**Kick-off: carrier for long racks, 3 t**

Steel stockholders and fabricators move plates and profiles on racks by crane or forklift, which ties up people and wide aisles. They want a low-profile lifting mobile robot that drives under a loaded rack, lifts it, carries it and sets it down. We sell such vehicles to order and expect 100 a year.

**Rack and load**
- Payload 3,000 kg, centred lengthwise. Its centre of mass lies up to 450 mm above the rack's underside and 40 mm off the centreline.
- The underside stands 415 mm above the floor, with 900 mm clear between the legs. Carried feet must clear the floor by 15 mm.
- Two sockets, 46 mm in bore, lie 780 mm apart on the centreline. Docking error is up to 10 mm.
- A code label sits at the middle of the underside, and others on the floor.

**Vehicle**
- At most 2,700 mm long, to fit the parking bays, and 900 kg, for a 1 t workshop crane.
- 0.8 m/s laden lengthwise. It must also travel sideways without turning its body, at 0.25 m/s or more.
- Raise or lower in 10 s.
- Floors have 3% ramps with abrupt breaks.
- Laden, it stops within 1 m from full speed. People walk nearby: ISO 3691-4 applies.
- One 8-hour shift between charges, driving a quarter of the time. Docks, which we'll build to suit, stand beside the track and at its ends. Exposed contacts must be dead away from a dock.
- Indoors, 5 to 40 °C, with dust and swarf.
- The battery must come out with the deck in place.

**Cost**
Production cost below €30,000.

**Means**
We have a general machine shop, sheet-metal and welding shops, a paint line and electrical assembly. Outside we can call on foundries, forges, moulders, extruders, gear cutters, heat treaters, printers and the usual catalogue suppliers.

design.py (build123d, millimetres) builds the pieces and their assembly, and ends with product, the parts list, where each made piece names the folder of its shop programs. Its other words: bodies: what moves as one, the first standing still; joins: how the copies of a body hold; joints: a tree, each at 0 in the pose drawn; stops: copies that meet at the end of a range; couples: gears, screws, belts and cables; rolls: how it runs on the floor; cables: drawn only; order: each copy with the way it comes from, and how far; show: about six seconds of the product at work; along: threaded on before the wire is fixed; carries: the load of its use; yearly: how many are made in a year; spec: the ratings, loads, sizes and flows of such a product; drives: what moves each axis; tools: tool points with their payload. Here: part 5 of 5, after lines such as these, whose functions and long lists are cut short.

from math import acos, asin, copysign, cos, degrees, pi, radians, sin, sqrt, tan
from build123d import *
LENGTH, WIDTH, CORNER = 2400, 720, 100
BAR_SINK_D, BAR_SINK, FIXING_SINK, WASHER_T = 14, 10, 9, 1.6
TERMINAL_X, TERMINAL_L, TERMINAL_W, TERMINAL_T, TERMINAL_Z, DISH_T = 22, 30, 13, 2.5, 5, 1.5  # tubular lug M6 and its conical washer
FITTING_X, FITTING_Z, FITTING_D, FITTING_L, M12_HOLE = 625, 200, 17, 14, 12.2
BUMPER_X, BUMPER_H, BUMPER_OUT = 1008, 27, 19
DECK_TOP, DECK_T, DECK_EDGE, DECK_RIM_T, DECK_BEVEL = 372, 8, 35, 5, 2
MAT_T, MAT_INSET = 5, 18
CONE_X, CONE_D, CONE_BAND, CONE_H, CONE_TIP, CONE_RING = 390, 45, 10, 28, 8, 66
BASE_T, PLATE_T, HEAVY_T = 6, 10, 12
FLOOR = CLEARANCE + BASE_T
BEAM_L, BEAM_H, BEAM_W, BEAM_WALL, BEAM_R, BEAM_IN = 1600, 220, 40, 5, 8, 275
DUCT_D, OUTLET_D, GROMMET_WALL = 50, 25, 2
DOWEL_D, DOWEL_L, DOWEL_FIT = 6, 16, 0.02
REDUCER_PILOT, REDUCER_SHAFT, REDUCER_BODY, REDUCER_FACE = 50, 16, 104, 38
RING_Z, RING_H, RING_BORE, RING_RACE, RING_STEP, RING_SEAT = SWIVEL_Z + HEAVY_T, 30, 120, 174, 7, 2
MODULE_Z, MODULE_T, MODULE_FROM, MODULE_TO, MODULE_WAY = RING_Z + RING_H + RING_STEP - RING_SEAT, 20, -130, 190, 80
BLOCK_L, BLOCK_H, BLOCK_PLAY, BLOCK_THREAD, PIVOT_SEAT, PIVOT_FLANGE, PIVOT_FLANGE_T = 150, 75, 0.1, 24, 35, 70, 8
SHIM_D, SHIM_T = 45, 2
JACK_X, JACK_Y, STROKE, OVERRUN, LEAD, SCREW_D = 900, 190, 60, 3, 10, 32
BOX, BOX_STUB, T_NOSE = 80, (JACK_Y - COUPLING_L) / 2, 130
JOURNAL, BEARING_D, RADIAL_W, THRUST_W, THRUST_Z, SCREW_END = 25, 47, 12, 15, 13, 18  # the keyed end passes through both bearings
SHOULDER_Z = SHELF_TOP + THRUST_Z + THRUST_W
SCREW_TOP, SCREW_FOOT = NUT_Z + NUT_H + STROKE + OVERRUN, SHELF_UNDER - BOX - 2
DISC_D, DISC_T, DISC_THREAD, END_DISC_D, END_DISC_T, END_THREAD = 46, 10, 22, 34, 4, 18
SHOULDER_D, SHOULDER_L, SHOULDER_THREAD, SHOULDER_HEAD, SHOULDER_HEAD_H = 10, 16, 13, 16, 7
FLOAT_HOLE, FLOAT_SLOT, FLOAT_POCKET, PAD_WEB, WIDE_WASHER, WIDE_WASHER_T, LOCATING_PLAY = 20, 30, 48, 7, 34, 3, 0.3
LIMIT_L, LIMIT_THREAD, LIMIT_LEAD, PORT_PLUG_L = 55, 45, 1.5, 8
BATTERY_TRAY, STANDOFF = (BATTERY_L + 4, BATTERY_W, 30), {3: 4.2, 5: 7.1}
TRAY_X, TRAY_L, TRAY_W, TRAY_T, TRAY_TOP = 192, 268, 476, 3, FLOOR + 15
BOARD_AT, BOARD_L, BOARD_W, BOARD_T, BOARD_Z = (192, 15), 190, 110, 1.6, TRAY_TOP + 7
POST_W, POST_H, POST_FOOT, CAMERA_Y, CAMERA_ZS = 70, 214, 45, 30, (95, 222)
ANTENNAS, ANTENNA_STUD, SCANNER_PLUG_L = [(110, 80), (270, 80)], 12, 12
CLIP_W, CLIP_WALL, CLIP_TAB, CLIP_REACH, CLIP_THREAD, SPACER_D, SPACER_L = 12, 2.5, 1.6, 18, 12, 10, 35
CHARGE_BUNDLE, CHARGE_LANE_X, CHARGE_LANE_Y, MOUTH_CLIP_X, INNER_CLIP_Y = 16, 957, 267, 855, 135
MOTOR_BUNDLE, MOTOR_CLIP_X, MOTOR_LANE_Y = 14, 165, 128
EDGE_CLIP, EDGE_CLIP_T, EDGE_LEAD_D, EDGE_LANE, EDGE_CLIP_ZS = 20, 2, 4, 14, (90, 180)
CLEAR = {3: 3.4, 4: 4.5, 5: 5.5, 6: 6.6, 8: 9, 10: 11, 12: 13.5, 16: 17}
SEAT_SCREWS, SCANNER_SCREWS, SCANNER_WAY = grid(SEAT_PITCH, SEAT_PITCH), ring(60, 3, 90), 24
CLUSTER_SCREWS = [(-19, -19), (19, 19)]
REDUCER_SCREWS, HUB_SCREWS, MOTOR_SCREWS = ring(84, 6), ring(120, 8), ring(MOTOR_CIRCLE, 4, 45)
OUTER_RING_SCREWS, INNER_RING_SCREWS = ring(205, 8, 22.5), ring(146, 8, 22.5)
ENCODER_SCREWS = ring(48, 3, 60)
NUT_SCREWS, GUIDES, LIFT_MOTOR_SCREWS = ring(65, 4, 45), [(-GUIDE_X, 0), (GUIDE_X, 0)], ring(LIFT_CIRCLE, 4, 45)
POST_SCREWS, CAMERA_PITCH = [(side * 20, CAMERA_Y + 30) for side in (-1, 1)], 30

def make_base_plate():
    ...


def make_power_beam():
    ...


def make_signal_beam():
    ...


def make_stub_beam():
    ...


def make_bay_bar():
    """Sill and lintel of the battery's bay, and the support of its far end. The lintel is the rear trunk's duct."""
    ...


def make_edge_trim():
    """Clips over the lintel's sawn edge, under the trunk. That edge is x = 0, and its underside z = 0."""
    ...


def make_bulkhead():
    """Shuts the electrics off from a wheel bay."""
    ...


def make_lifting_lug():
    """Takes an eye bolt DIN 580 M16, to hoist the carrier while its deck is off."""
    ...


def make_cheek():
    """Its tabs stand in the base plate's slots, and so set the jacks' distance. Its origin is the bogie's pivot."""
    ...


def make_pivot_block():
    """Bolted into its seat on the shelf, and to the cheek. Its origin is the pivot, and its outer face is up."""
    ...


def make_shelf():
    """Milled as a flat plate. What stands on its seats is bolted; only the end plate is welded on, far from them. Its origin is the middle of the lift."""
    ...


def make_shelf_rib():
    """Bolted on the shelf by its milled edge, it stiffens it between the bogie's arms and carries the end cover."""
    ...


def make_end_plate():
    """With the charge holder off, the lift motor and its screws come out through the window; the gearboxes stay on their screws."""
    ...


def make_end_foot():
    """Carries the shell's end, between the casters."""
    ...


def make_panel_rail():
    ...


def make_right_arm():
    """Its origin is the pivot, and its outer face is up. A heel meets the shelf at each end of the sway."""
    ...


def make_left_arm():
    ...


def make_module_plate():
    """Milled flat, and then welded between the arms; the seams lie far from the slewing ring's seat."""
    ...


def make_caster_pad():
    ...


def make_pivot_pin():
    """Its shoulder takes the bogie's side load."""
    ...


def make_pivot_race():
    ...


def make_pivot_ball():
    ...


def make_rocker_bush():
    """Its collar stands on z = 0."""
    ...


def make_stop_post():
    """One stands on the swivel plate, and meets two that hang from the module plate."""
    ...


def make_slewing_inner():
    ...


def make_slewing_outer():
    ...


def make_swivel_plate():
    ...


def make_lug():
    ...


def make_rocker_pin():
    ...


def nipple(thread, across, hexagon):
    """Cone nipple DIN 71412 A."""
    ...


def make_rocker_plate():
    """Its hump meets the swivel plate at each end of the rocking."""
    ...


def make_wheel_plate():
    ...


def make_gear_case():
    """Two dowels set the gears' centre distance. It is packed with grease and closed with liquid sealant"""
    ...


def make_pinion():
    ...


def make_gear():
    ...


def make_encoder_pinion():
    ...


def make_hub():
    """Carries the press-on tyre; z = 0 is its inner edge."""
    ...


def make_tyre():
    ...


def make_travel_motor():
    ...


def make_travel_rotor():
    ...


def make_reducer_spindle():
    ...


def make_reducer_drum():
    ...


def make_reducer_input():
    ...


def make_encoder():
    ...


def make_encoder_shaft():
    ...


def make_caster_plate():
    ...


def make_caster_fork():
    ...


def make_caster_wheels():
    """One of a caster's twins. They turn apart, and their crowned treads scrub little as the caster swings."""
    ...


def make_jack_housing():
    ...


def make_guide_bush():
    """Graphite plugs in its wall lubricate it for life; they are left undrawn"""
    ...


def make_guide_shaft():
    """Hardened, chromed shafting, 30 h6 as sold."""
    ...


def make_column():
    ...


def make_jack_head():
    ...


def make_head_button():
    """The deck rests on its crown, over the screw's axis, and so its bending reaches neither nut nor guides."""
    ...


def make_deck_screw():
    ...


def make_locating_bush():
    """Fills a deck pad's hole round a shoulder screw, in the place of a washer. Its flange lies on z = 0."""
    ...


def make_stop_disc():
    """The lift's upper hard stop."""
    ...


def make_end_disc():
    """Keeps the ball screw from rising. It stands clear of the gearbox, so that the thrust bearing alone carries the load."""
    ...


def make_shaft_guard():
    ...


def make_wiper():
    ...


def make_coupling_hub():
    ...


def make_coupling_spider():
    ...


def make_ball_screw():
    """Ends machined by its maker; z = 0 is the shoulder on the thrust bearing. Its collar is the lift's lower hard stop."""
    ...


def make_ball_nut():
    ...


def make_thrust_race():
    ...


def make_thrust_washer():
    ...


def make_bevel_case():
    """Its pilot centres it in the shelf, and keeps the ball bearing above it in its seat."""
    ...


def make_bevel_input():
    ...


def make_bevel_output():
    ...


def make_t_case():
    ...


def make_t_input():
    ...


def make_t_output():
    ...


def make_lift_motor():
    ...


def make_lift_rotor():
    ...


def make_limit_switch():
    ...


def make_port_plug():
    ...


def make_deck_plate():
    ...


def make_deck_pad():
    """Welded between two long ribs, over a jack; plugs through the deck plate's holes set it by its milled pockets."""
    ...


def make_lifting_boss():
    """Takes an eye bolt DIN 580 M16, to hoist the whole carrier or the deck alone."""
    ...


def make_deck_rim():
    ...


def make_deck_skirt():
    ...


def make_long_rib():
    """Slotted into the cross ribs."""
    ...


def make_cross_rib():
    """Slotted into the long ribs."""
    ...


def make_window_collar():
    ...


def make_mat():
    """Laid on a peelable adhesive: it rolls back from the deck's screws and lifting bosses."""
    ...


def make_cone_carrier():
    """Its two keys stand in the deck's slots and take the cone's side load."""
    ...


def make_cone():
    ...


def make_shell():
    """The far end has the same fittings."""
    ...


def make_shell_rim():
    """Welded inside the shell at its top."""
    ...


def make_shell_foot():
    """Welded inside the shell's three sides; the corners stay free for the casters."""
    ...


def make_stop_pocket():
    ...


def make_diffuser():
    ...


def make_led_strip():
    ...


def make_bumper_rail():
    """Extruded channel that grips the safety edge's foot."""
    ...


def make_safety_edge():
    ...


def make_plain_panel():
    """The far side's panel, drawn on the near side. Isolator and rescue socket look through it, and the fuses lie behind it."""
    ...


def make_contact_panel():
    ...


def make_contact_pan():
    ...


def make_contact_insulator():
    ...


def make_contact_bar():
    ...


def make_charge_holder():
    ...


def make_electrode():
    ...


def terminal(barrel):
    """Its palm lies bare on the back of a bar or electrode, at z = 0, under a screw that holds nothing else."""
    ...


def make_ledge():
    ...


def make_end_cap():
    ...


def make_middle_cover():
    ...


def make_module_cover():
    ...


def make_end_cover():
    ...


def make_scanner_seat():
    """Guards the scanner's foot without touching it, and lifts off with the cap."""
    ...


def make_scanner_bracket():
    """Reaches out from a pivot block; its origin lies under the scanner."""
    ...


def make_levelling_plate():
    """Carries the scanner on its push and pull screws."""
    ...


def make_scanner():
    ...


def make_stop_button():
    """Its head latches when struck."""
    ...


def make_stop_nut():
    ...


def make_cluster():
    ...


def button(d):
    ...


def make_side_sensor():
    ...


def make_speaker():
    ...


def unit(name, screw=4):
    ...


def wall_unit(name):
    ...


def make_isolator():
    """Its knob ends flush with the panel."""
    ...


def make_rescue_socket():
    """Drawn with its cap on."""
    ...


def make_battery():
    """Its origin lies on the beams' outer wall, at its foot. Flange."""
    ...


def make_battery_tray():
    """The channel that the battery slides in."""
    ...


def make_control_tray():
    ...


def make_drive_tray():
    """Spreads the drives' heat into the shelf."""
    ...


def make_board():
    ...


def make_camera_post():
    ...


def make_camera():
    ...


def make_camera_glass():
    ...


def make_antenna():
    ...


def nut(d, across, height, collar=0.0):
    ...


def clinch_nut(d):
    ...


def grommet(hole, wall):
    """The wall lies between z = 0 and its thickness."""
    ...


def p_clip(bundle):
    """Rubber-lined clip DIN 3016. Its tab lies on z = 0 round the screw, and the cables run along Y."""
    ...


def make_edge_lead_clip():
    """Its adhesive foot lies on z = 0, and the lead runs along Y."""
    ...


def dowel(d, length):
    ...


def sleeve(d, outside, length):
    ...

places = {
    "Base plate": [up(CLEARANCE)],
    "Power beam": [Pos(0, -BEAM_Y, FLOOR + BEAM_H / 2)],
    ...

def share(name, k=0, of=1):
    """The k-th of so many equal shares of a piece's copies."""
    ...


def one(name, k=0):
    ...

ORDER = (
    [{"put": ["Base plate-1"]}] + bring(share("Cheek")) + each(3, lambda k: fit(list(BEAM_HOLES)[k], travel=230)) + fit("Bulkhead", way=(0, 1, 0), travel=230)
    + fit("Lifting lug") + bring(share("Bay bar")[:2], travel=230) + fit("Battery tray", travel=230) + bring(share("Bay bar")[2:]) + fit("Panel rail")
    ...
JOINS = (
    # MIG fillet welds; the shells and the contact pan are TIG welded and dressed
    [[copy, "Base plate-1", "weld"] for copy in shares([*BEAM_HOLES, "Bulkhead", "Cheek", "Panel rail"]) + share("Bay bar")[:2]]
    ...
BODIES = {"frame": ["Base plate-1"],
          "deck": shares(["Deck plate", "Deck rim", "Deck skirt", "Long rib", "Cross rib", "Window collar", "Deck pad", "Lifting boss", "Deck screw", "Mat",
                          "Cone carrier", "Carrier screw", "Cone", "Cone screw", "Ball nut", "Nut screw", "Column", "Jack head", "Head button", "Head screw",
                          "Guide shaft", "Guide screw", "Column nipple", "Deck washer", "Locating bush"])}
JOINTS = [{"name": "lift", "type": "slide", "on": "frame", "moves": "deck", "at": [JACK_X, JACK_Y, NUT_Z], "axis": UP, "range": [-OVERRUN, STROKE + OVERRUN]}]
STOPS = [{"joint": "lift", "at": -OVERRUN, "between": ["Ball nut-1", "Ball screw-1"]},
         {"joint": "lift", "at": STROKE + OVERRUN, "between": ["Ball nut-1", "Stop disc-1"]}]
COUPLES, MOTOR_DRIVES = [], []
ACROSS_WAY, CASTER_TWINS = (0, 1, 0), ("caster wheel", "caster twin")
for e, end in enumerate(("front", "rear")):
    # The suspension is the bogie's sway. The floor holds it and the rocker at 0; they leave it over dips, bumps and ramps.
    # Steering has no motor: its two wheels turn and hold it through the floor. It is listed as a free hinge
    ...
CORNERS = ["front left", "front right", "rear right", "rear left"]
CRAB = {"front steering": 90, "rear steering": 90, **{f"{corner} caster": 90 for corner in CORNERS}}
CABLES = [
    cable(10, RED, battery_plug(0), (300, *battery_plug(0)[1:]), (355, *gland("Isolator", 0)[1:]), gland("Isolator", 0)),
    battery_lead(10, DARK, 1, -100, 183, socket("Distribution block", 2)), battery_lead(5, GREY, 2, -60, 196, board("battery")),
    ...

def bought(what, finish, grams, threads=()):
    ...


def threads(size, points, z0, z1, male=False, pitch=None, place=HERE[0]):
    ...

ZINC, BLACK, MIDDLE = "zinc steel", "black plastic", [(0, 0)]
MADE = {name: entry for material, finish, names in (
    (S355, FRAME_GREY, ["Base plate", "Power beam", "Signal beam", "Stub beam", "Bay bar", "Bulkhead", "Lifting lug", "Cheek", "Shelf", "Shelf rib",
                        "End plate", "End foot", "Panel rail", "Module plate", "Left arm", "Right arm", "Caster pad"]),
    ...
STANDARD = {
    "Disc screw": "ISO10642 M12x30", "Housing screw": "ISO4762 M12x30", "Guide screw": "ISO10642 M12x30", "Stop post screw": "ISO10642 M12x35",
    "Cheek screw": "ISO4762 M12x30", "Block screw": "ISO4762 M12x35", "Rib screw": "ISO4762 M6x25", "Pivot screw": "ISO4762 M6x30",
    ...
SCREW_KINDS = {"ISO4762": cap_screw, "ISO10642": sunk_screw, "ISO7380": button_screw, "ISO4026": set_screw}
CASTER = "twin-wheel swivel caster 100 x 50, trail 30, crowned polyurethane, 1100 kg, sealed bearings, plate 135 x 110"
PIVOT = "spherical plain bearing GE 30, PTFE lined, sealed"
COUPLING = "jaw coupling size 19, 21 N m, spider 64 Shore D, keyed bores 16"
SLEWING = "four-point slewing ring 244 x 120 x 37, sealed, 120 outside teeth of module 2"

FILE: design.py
REDUCER = "planetary wheel reducer 20:1, 200 N m, with wheel bearings and lip seal"
TRAVEL = "servo motor 48 V 750 W, 2.39 N m, 3000 rpm, 80 flange, with safety encoder and spring-applied 2 N m stopping brake, 800 J a stop"
HOIST = "servo motor 48 V 400 W, 1.27 N m, 3000 rpm, 60 flange, with 1.5 N m brake and multi-turn absolute encoder"
T_BOX = "planetary T gearbox 25:1, two keyed output shafts 16 that turn against each other"
BEVEL = "bevel gearbox 2:1, size 80, keyed input shaft 16, keyed hollow output 18"
BALL_SCREW, THRUST = "ball screw 32 x 10 with flanged nut, lubrication port in the flange's face, ends machined", "thrust ball bearing 51205"
ENCODER, CLUSTER = "multi-turn absolute encoder 58, CAN, 24 V", "control cluster 24 V: start button, lit power and reset keys, service socket"
BOUGHT = {
    "Pivot race": bought(PIVOT, "blackened steel", 80), "Pivot ball": bought(PIVOT, "chrome", 80),
    "Pivot shim": bought(f"shim ring DIN 988 {PIVOT_SEAT} x {SHIM_D} x {SHIM_T}, its thickness chosen at assembly", "steel", 10),
    **dict.fromkeys(["Grease nipple", "Column nipple"], bought("grease nipple DIN 71412 A M6", ZINC, 3, threads(6, MIDDLE, 0, -5.5, True))),
    "Housing nipple": bought("grease nipple DIN 71412 A M10 x 1", ZINC, 8, threads(10, MIDDLE, 0, -5.5, True, 1)),
    "Guide bush": {**bought("self-lubricating bush 30 x 38 x 70, bronze with graphite plugs", "bronze", 230), "material": "phosphor bronze"},
    "Edge trim": {**bought("clip-on edge trim for 3 mm, 28 long", "black rubber", 2), "material": "rubber EPDM"},
    "Charge lead clip": bought(f"P-clip DIN 3016, {CHARGE_BUNDLE} x {CLIP_W}, lined steel band", ZINC, 8),
    "Motor lead clip": bought(f"P-clip DIN 3016, {MOTOR_BUNDLE} x {CLIP_W}, lined steel band", ZINC, 7),
    "Clip spacer": bought(f"spacer sleeve {CLEAR[5]} x {SPACER_D} x {SPACER_L}", ZINC, 15),
    "Edge lead clip": {**bought(f"self-adhesive stand-off cable clip for {EDGE_LEAD_D} mm, foot {EDGE_CLIP} x {EDGE_CLIP}", BLACK, 2), "material": "PA6"},
    "Deck washer": bought("washer DIN 440 R 11, 34 x 3", ZINC, 19),
    "Deck screw": bought("shoulder screw ISO 7379 10 x 16, M8", "blackened steel", 25, threads(8, MIDDLE, 0, -SHOULDER_THREAD, True)),
    "Tray standoff": bought("self-clinching standoff 15 long, plain bore 5.2", ZINC, 2),
    "Terminal": bought("tubular cable lug 16 mm2 M6, tinned copper", "nickel", 9),
    "Pilot terminal": bought("tubular cable lug 2.5 mm2 M6, tinned copper", "nickel", 5),
    "Terminal washer": bought("conical spring washer DIN 6796 M6, drawn pressed flat", ZINC, 1.4),
    **{name: {**bought(f"open grommet {hole} x {wall}", "black rubber", grams), "material": "rubber EPDM"} for name, hole, wall, grams in (
        ("Duct grommet", DUCT_D, BEAM_WALL, 4), ("Outlet grommet", OUTLET_D, BEAM_WALL, 2), ("Shelf grommet", DUCT_D, HEAVY_T, 6),
        ("Module grommet", MODULE_WAY, MODULE_T - RING_SEAT, 14), ("Swivel grommet", DUCT_D, HEAVY_T, 6))},
    "Caster plate": bought(CASTER, ZINC, 1800), "Caster fork": bought(CASTER, ZINC, 1550), "Caster wheels": bought(CASTER, "#d8601c plastic", 1900),
    "Slewing inner": bought(SLEWING, "steel", 3000, threads(8, INNER_RING_SCREWS, RING_STEP + RING_H, RING_STEP + RING_H - 20)),
    "Slewing outer": bought(SLEWING, "steel", 4700, threads(8, OUTER_RING_SCREWS, 0, 20)),
    "Encoder": bought(ENCODER, "aluminium", 190, threads(4, ENCODER_SCREWS, 0, 7)), "Encoder shaft": bought(ENCODER, "steel", 30),
    "Reducer spindle": bought(REDUCER, "blackened steel", 2300, threads(8, REDUCER_SCREWS, HEAVY_T, 23)),
    "Reducer drum": bought(REDUCER, "blackened steel", 2500, threads(8, HUB_SCREWS, REDUCER_FACE, 25)), "Reducer input": bought(REDUCER, "steel", 290),
    "Travel motor": bought(TRAVEL, "black paint", 2700), "Travel rotor": bought(TRAVEL, "steel", 800),
    "Tyre": {**bought("press-on tyre 180 x 70 x 150, polyurethane on a steel band", "#d8601c plastic", 1300), "material": "polyurethane"},

    "Thrust race": bought(THRUST, "steel", 70), "Thrust washer": bought(THRUST, "steel", 40),
    "Ball screw": bought(BALL_SCREW, "steel", 1200, threads(12, MIDDLE, SCREW_TOP - SHOULDER_Z, SCREW_TOP - SHOULDER_Z - DISC_THREAD)
                         + threads(8, MIDDLE, SCREW_FOOT - SHOULDER_Z, SCREW_FOOT - SHOULDER_Z + END_THREAD)),
    "Ball nut": bought(BALL_SCREW, "steel", 950),
    "Bevel case": bought(BEVEL, "#2b5c9c paint", 1900), "Bevel input": bought(BEVEL, "steel", 130), "Bevel output": bought(BEVEL, "steel", 430),
    "Coupling hub": bought(COUPLING, "aluminium", 80), "Coupling spider": {**bought(COUPLING, "green plastic", 7), "material": "polyurethane"},
    "T case": bought(T_BOX, "#2b5c9c paint", 3200, threads(5, LIFT_MOTOR_SCREWS, T_NOSE, T_NOSE - 12, place=Rot(0, 90, 0))),
    "T input": bought(T_BOX, "steel", 460), "T output": bought(T_BOX, "steel", 180),
    "Lift motor": bought(HOIST, "black paint", 1300), "Lift rotor": bought(HOIST, "steel", 330),
    "Limit switch": bought("inductive proximity switch M12 x 1, 24 V, range 4", "nickel", 30, threads(12, MIDDLE, 0, LIMIT_THREAD, True, 1)),
    "Port plug": bought("screw plug M12 x 1", ZINC, 11, threads(12, MIDDLE, 0, -PORT_PLUG_L, True, 1)),
    "Stop button": bought("emergency stop button 22 mm, two break contacts", "#f04a20 plastic", 70, threads(22, MIDDLE, 0, -16, True, 1.5)),
    "Stop nut": bought("panel nut M22 x 1.5", BLACK, 5, threads(22, MIDDLE, 0, 6, pitch=1.5)),
    "Cluster": bought(CLUSTER, BLACK, 80, threads(4, CLUSTER_SCREWS, 0, 5)),
    "Cluster key": bought(CLUSTER, "#18b4a8 plastic", 1), "Start button": bought(CLUSTER, "stainless steel", 3),
    "Side sensor": bought("photoelectric distance sensor M12 x 1, 24 V", BLACK, 12, threads(12, MIDDLE, 0, -FITTING_L, True, 1)),
    "LED strip": bought("flexible LED strip 24 V 2 W, in silicone", "white plastic", 22),
    "Safety edge": {**bought("safety edge 27 x 19 with 8k2 end resistor", "#2e2e30 plastic", 330), "material": "rubber EPDM"},
    "Speaker": bought("voice alarm speaker 24 V 5 W", BLACK, 160),
    "Scanner": bought("safety laser scanner 275 degrees, 24 V 4 W", "#26262a plastic", 480, threads(4, SCANNER_SCREWS, 0, 8)),
    "Camera": bought("code reading camera with ring light, 24 V 5 W", "black paint", 240,
                     threads(4, [(side * CAMERA_PITCH / 2, 0) for side in (-1, 1)], CAMERA_Y, CAMERA_Y - 8, place=Rot(-90, 0, 0))),
    "Camera glass": {**bought("toughened glass disc 60 x 3", "clear", 21), "material": "glass"},
    "Antenna": bought("puck antenna 2.4 and 5 GHz", BLACK, 45, threads(12, MIDDLE, 0, -ANTENNA_STUD, True, 1)),
    "Battery": bought("LiFePO4 slide-in battery 51.2 V 80 Ah, 250 A peak, with BMS protection and thermistors", "#2a3f66 paint", 42000),
    "Isolator": bought("battery isolator 80 V 250 A, lockable", "red plastic", 320),
    "Fuse block": bought("covered fuse block 80 V: main fuse 125 A, charge fuse 80 A, rescue fuse 63 A, converter fuse 15 A", BLACK, 380),
    "Rescue socket": bought("two-pole socket 80 V 80 A, finger-safe, with cap", BLACK, 150),
    "Main contactor": bought("DC contactor 80 V 200 A with precharge and feedback contact, coil 24 V", BLACK, 450),
    "Charge contactor": bought("DC contactor 80 V 100 A, coil 24 V, with a 100k sense tap on its output", BLACK, 380),
    "Distribution block": bought("distribution block 160 A with plus, minus and charging minus bars and a 63 A fuse for each trunk", "grey plastic", 420),
    "Converter": bought("DC converter 48 V to 24 V 360 W, current-limited, common minus", "aluminium", 560),
    "Safety controller": bought("two-channel safety controller 24 V 5 W, with speed monitoring and timed outputs", "yellow plastic", 420),
    "Computer": bought("navigation computer 24 V 25 W with inertial unit, CAN and Ethernet", "dark grey paint", 1300),
    "Radio": bought("WLAN client 24 V 4 W", "grey paint", 180),
    "Servo drive": bought("servo drive 48 V, 25 A rated, 70 A peak, CAN, quick-stop input, STO and safe brake output", "dark grey paint", 450),
    "Junction box": bought("sensor junction box 24 V, 12 ports", "grey plastic", 300),
}


def copies(name, piece=None):
    """A piece at each of its places; screws are modelled from their names."""
    if piece is None:
        kind, size = STANDARD[name].split(" M")
        piece = SCREW_KINDS[kind](*map(int, size.split("x")))
    return [place * piece for place in places[name]]


if __name__ == "__main__":
    assembly = Compound(children=[
        *copies("Base plate", make_base_plate()),  # Base plate
        *copies("Power beam", make_power_beam()),  # Power beam
        *copies("Signal beam", make_signal_beam()),  # Signal beam
        *copies("Stub beam", make_stub_beam()),  # Stub beam
        *copies("Bay bar", make_bay_bar()),  # Bay bar
        *copies("Edge trim", make_edge_trim()),  # Edge trim
        *copies("Duct grommet", grommet(DUCT_D, BEAM_WALL)),  # Duct grommet
        *copies("Outlet grommet", grommet(OUTLET_D, BEAM_WALL)),  # Outlet grommet
        *copies("Shelf grommet", grommet(DUCT_D, HEAVY_T)),  # Shelf grommet
        *copies("Module grommet", grommet(MODULE_WAY, MODULE_T - RING_SEAT)),  # Module grommet
        *copies("Swivel grommet", grommet(DUCT_D, HEAVY_T)),  # Swivel grommet
        *copies("Bulkhead", make_bulkhead()),  # Bulkhead
        *copies("Lifting lug", make_lifting_lug()),  # Lifting lug
        *copies("Cheek", make_cheek()),  # Cheek
        *copies("Pivot block", make_pivot_block()),  # Pivot block
        *copies("Block screw"),  # Block screw
        *copies("Cheek screw"),  # Cheek screw
        *copies("Shelf", make_shelf()),  # Shelf
        *copies("Shelf rib", make_shelf_rib()),  # Shelf rib
        *copies("Rib screw"),  # Rib screw
        *copies("End plate", make_end_plate()),  # End plate
        *copies("End foot", make_end_foot()),  # End foot
        *copies("Panel rail", make_panel_rail()),  # Panel rail
        *copies("Left arm", make_left_arm()),  # Left arm
        *copies("Right arm", make_right_arm()),  # Right arm
        *copies("Pivot race", make_pivot_race()),  # Pivot race
        *copies("Pivot ball", make_pivot_ball()),  # Pivot ball
        *copies("Pivot shim", sleeve(PIVOT_SEAT, SHIM_D, SHIM_T)),  # Pivot shim
        *copies("Pivot pin", make_pivot_pin()),  # Pivot pin
        *copies("Pivot screw"),  # Pivot screw
        *copies("Caster pad", make_caster_pad()),  # Caster pad
        *copies("Caster plate", make_caster_plate()),  # Caster plate
        *copies("Caster fork", make_caster_fork()),  # Caster fork
        *copies("Caster wheels", make_caster_wheels()),  # Caster wheels
        *copies("Caster screw"),  # Caster screw
        *copies("Caster nut", nut(10, 16, 8.4)),  # Caster nut
        *copies("Module plate", make_module_plate()),  # Module plate
        *copies("Slewing inner", make_slewing_inner()),  # Slewing inner
        *copies("Slewing outer", make_slewing_outer()),  # Slewing outer
        *copies("Inner ring screw"),  # Inner ring screw
        *copies("Outer ring screw"),  # Outer ring screw
        *copies("Swivel plate", make_swivel_plate()),  # Swivel plate
        *copies("Stop post", make_stop_post()),  # Stop post
        *copies("Stop post screw"),  # Stop post screw
        *copies("Lug", make_lug()),  # Lug
        *copies("Lug screw"),  # Lug screw
        *copies("Rocker pin", make_rocker_pin()),  # Rocker pin
        *copies("Pin screw"),  # Pin screw
        *copies("Grease nipple", nipple(6, 7, 3)),  # Grease nipple
        *copies("Rocker plate", make_rocker_plate()),  # Rocker plate
        *copies("Rocker bush", make_rocker_bush()),  # Rocker bush
        *copies("Encoder", make_encoder()),  # Encoder
        *copies("Encoder shaft", make_encoder_shaft()),  # Encoder shaft
        *copies("Encoder screw"),  # Encoder screw
        *copies("Encoder pinion", make_encoder_pinion()),  # Encoder pinion
        *copies("Pinion set screw"),  # Pinion set screw
        *copies("Wheel plate", make_wheel_plate()),  # Wheel plate
        *copies("Rocker screw"),  # Rocker screw
        *copies("Reducer spindle", make_reducer_spindle()),  # Reducer spindle
        *copies("Reducer drum", make_reducer_drum()),  # Reducer drum
        *copies("Reducer input", make_reducer_input()),  # Reducer input
        *copies("Reducer screw"),  # Reducer screw
        *copies("Gear", make_gear()),  # Gear
        *copies("Case dowel", dowel(DOWEL_D, DOWEL_L)),  # Case dowel
        *copies("Gear case", make_gear_case()),  # Gear case
        *copies("Case screw"),  # Case screw
        *copies("Travel motor", make_travel_motor()),  # Travel motor
        *copies("Travel rotor", make_travel_rotor()),  # Travel rotor
        *copies("Pinion", make_pinion()),  # Pinion
        *copies("Motor set screw"),  # Motor set screw
        *copies("Motor screw"),  # Motor screw
        *copies("Hub", make_hub()),  # Hub
        *copies("Tyre", make_tyre()),  # Tyre
        *copies("Hub screw"),  # Hub screw
        *copies("Jack housing", make_jack_housing()),  # Jack housing
        *copies("Housing screw"),  # Housing screw
        *copies("Housing nipple", nipple(10, 11, 5)),  # Housing nipple
        *copies("Way plug"),  # Way plug
        *copies("Guide bush", make_guide_bush()),  # Guide bush
        *copies("Thrust race", make_thrust_race()),  # Thrust race
        *copies("Thrust washer", make_thrust_washer()),  # Thrust washer
        *copies("Bearing outer", sleeve(32.2, BEARING_D, RADIAL_W)),  # Bearing outer
        *copies("Bearing inner", sleeve(JOURNAL, 32, RADIAL_W)),  # Bearing inner
        *copies("Ball screw", make_ball_screw()),  # Ball screw
        *copies("Ball nut", make_ball_nut()),  # Ball nut
        *copies("Stop disc", make_stop_disc()),  # Stop disc
        *copies("Disc screw"),  # Disc screw
        *copies("End disc", make_end_disc()),  # End disc
        *copies("End screw"),  # End screw
        *copies("Column", make_column()),  # Column
        *copies("Column nipple", nipple(6, 7, 3)),  # Column nipple
        *copies("Nut screw"),  # Nut screw
        *copies("Wiper", make_wiper()),  # Wiper
        *copies("Jack head", make_jack_head()),  # Jack head
        *copies("Head button", make_head_button()),  # Head button
        *copies("Head screw"),  # Head screw
        *copies("Guide shaft", make_guide_shaft()),  # Guide shaft
        *copies("Guide screw"),  # Guide screw
        *copies("Bevel case", make_bevel_case()),  # Bevel case
        *copies("Bevel input", make_bevel_input()),  # Bevel input
        *copies("Bevel output", make_bevel_output()),  # Bevel output
        *copies("Coupling hub", make_coupling_hub()),  # Coupling hub
        *copies("Coupling spider", make_coupling_spider()),  # Coupling spider
        *copies("Shaft guard", make_shaft_guard()),  # Shaft guard
        *copies("T case", make_t_case()),  # T case
        *copies("T input", make_t_input()),  # T input
        *copies("T output", make_t_output()),  # T output
        *copies("Gearbox screw"),  # Gearbox screw
        *copies("Lift motor", make_lift_motor()),  # Lift motor
        *copies("Lift rotor", make_lift_rotor()),  # Lift rotor
        *copies("Lift motor screw"),  # Lift motor screw
        *copies("Limit switch", make_limit_switch()),  # Limit switch
        *copies("Switch nut", nut(12, 18, 6)),  # Switch nut
        *copies("Port plug", make_port_plug()),  # Port plug
        *copies("Deck plate", make_deck_plate()),  # Deck plate
        *copies("Deck rim", make_deck_rim()),  # Deck rim
        *copies("Deck skirt", make_deck_skirt()),  # Deck skirt
        *copies("Long rib", make_long_rib()),  # Long rib
        *copies("Cross rib", make_cross_rib()),  # Cross rib
        *copies("Window collar", make_window_collar()),  # Window collar
        *copies("Deck pad", make_deck_pad()),  # Deck pad
        *copies("Lifting boss", make_lifting_boss()),  # Lifting boss
        *copies("Deck screw", make_deck_screw()),  # Deck screw
        *copies("Deck washer", sleeve(CLEAR[10], WIDE_WASHER, WIDE_WASHER_T)),  # Deck washer
        *copies("Locating bush", make_locating_bush()),  # Locating bush
        *copies("Mat", make_mat()),  # Mat
        *copies("Cone carrier", make_cone_carrier()),  # Cone carrier
        *copies("Carrier screw"),  # Carrier screw
        *copies("Cone", make_cone()),  # Cone
        *copies("Cone screw"),  # Cone screw
        *copies("Shell", make_shell()),  # Shell
        *copies("Shell rim", make_shell_rim()),  # Shell rim
        *copies("Shell foot", make_shell_foot()),  # Shell foot
        *copies("Shell screw"),  # Shell screw
        *copies("Stop pocket", make_stop_pocket()),  # Stop pocket
        *copies("Stop button", make_stop_button()),  # Stop button
        *copies("Stop nut", make_stop_nut()),  # Stop nut
        *copies("Cluster", make_cluster()),  # Cluster
        *copies("Cluster key", button(11)),  # Cluster key
        *copies("Start button", button(15)),  # Start button
        *copies("Cluster screw"),  # Cluster screw
        *copies("Side sensor", make_side_sensor()),  # Side sensor
        *copies("Sensor nut", nut(12, 18, 6)),  # Sensor nut
        *copies("Diffuser", make_diffuser()),  # Diffuser
        *copies("LED strip", make_led_strip()),  # LED strip
        *copies("Bumper rail", make_bumper_rail()),  # Bumper rail
        *copies("Bumper screw"),  # Bumper screw
        *copies("Bumper nut", clinch_nut(3)),  # Bumper nut
        *copies("Safety edge", make_safety_edge()),  # Safety edge
        *copies("Charge holder", make_charge_holder()),  # Charge holder
        *copies("Holder screw"),  # Holder screw
        *copies("Electrode", make_electrode()),  # Electrode
        *copies("Electrode washer", sleeve(6.4, 12, WASHER_T)),  # Electrode washer
        *copies("Electrode screw"),  # Electrode screw
        *copies("Contact panel", make_contact_panel()),  # Contact panel
        *copies("Plain panel", make_plain_panel()),  # Plain panel
        *copies("Panel screw"),  # Panel screw
        *copies("Contact pan", make_contact_pan()),  # Contact pan
        *copies("Insulator nut", clinch_nut(4)),  # Insulator nut
        *copies("Contact insulator", make_contact_insulator()),  # Contact insulator
        *copies("Insulator screw"),  # Insulator screw
        *copies("Contact bar", make_contact_bar()),  # Contact bar
        *copies("Bar washer", sleeve(6.4, 12, WASHER_T)),  # Bar washer
        *copies("Bar screw"),  # Bar screw
        *copies("Terminal", terminal(8.5)),  # Terminal
        *copies("Pilot terminal", terminal(6)),  # Pilot terminal
        *copies("Terminal washer", sleeve(6.4, 14, DISH_T)),  # Terminal washer
        *copies("Terminal screw"),  # Terminal screw
        *copies("Speaker", make_speaker()),  # Speaker
        *copies("Speaker screw"),  # Speaker screw
        *copies("Ledge", make_ledge()),  # Ledge
        *copies("Panel nut", clinch_nut(4)),  # Panel nut
        *copies("Cover nut", clinch_nut(5)),  # Cover nut
        *copies("Ledge screw"),  # Ledge screw
        *copies("End cap", make_end_cap()),  # End cap
        *copies("Cap screw"),  # Cap screw
        *copies("Middle cover", make_middle_cover()),  # Middle cover
        *copies("Module cover", make_module_cover()),  # Module cover
        *copies("End cover", make_end_cover()),  # End cover
        *copies("Cover screw"),  # Cover screw
        *copies("Scanner seat", make_scanner_seat()),  # Scanner seat
        *copies("Seat screw"),  # Seat screw
        *copies("Seat nut", clinch_nut(5)),  # Seat nut
        *copies("Scanner bracket", make_scanner_bracket()),  # Scanner bracket
        *copies("Bracket screw"),  # Bracket screw
        *copies("Levelling plate", make_levelling_plate()),  # Levelling plate
        *copies("Push screw"),  # Push screw
        *copies("Pull screw"),  # Pull screw
        *copies("Scanner", make_scanner()),  # Scanner
        *copies("Scanner screw"),  # Scanner screw
        *copies("Camera glass", make_camera_glass()),  # Camera glass
        *copies("Antenna", make_antenna()),  # Antenna
        *copies("Antenna nut", nut(12, 18, 6)),  # Antenna nut
        *copies("Battery tray", make_battery_tray()),  # Battery tray
        *copies("Battery", make_battery()),  # Battery
        *copies("Battery screw"),  # Battery screw
        *copies("Control tray", make_control_tray()),  # Control tray
        *copies("Tray standoff", sleeve(5.2, STANDOFF[5], TRAY_TOP - FLOOR)),  # Tray standoff
        *copies("Tray screw"),  # Tray screw
        *copies("Isolator", make_isolator()),  # Isolator
        *copies("Fuse block", wall_unit("Fuse block")),  # Fuse block
        *copies("Rescue socket", make_rescue_socket()),  # Rescue socket
        *copies("Wall screw"),  # Wall screw
        *copies("Main contactor", unit("Main contactor")),  # Main contactor
        *copies("Charge contactor", unit("Charge contactor")),  # Charge contactor
        *copies("Distribution block", unit("Distribution block")),  # Distribution block
        *copies("Converter", unit("Converter")),  # Converter
        *copies("Safety controller", unit("Safety controller")),  # Safety controller
        *copies("Computer", unit("Computer")),  # Computer
        *copies("Radio", unit("Radio")),  # Radio
        *copies("Unit screw"),  # Unit screw
        *copies("Unit nut", clinch_nut(4)),  # Unit nut
        *copies("IO board", make_board()),  # IO board
        *copies("Board standoff", sleeve(3, STANDOFF[3], BOARD_Z - TRAY_TOP + TRAY_T)),  # Board standoff
        *copies("Board screw"),  # Board screw
        *copies("Drive tray", make_drive_tray()),  # Drive tray
        *copies("Servo drive", unit("Servo drive", 5)),  # Servo drive
        *copies("Drive screw"),  # Drive screw
        *copies("Junction box", unit("Junction box", 5)),  # Junction box
        *copies("Junction screw"),  # Junction screw
        *copies("Camera post", make_camera_post()),  # Camera post
        *copies("Post screw"),  # Post screw
        *copies("Camera", make_camera()),  # Camera
        *copies("Camera screw"),  # Camera screw
        *copies("Clip spacer", sleeve(CLEAR[5], SPACER_D, SPACER_L)),  # Clip spacer
        *copies("Charge lead clip", p_clip(CHARGE_BUNDLE)),  # Charge lead clip
        *copies("Spacer screw"),  # Spacer screw
        *copies("Motor lead clip", p_clip(MOTOR_BUNDLE)),  # Motor lead clip
        *copies("Clip screw"),  # Clip screw
        *copies("Edge lead clip", make_edge_lead_clip()),  # Edge lead clip
    ])

product = {
    "name": "Low-profile lifting carrier, 3 t",
    "yearly": 100,
    "pieces": {**MADE, **BOUGHT, **{name: {"bought": size} for name, size in STANDARD.items()}},
    "bodies": BODIES,
    "joins": JOINS,
    "joints": JOINTS,
    "stops": STOPS,
    "couples": COUPLES,
    "drives": MOTOR_DRIVES,
    "rolls": {"along": [1, 0, 0], "wheels": [[f"{corner} wheel", one("Tyre", k)] for k, corner in enumerate(CORNERS)]
              + [[f"{corner} {name}", one("Caster wheels", twin)] for k, corner in enumerate(CORNERS) for twin, name in enumerate(CASTER_TWINS, 2 * k)]},
    "tools": [{"on": "Deck plate-1", "at": [0, 0, DECK_TOP + MAT_T], "payload_kg": 3000}],
    "carries": [{"on": share("Mat"), "newtons": 29430}],
    "cables": CABLES,
    "order": ORDER,
    "show": [{"move": {"roll": 700}, "seconds": 1.4}, {"move": {"lift": STROKE}, "seconds": 1.4}, {"light": True, "seconds": 0.3},
             {"move": {"roll": 0}, "seconds": 1.4}, {"move": CRAB, "seconds": 1.1}, {"move": {"lift": 0}, "seconds": 1.2}],
    "spec": {"size": [LENGTH + 2 * BUMPER_OUT, WIDTH + 2 * BUMPER_OUT, DECK_TOP + CONE_H], "grams": 800000, "volts": 51.2, "run_hours": 8,
             "mates": [["Lifting boss-1", "M16"], ["Lifting lug-1", "M16"]]},
}
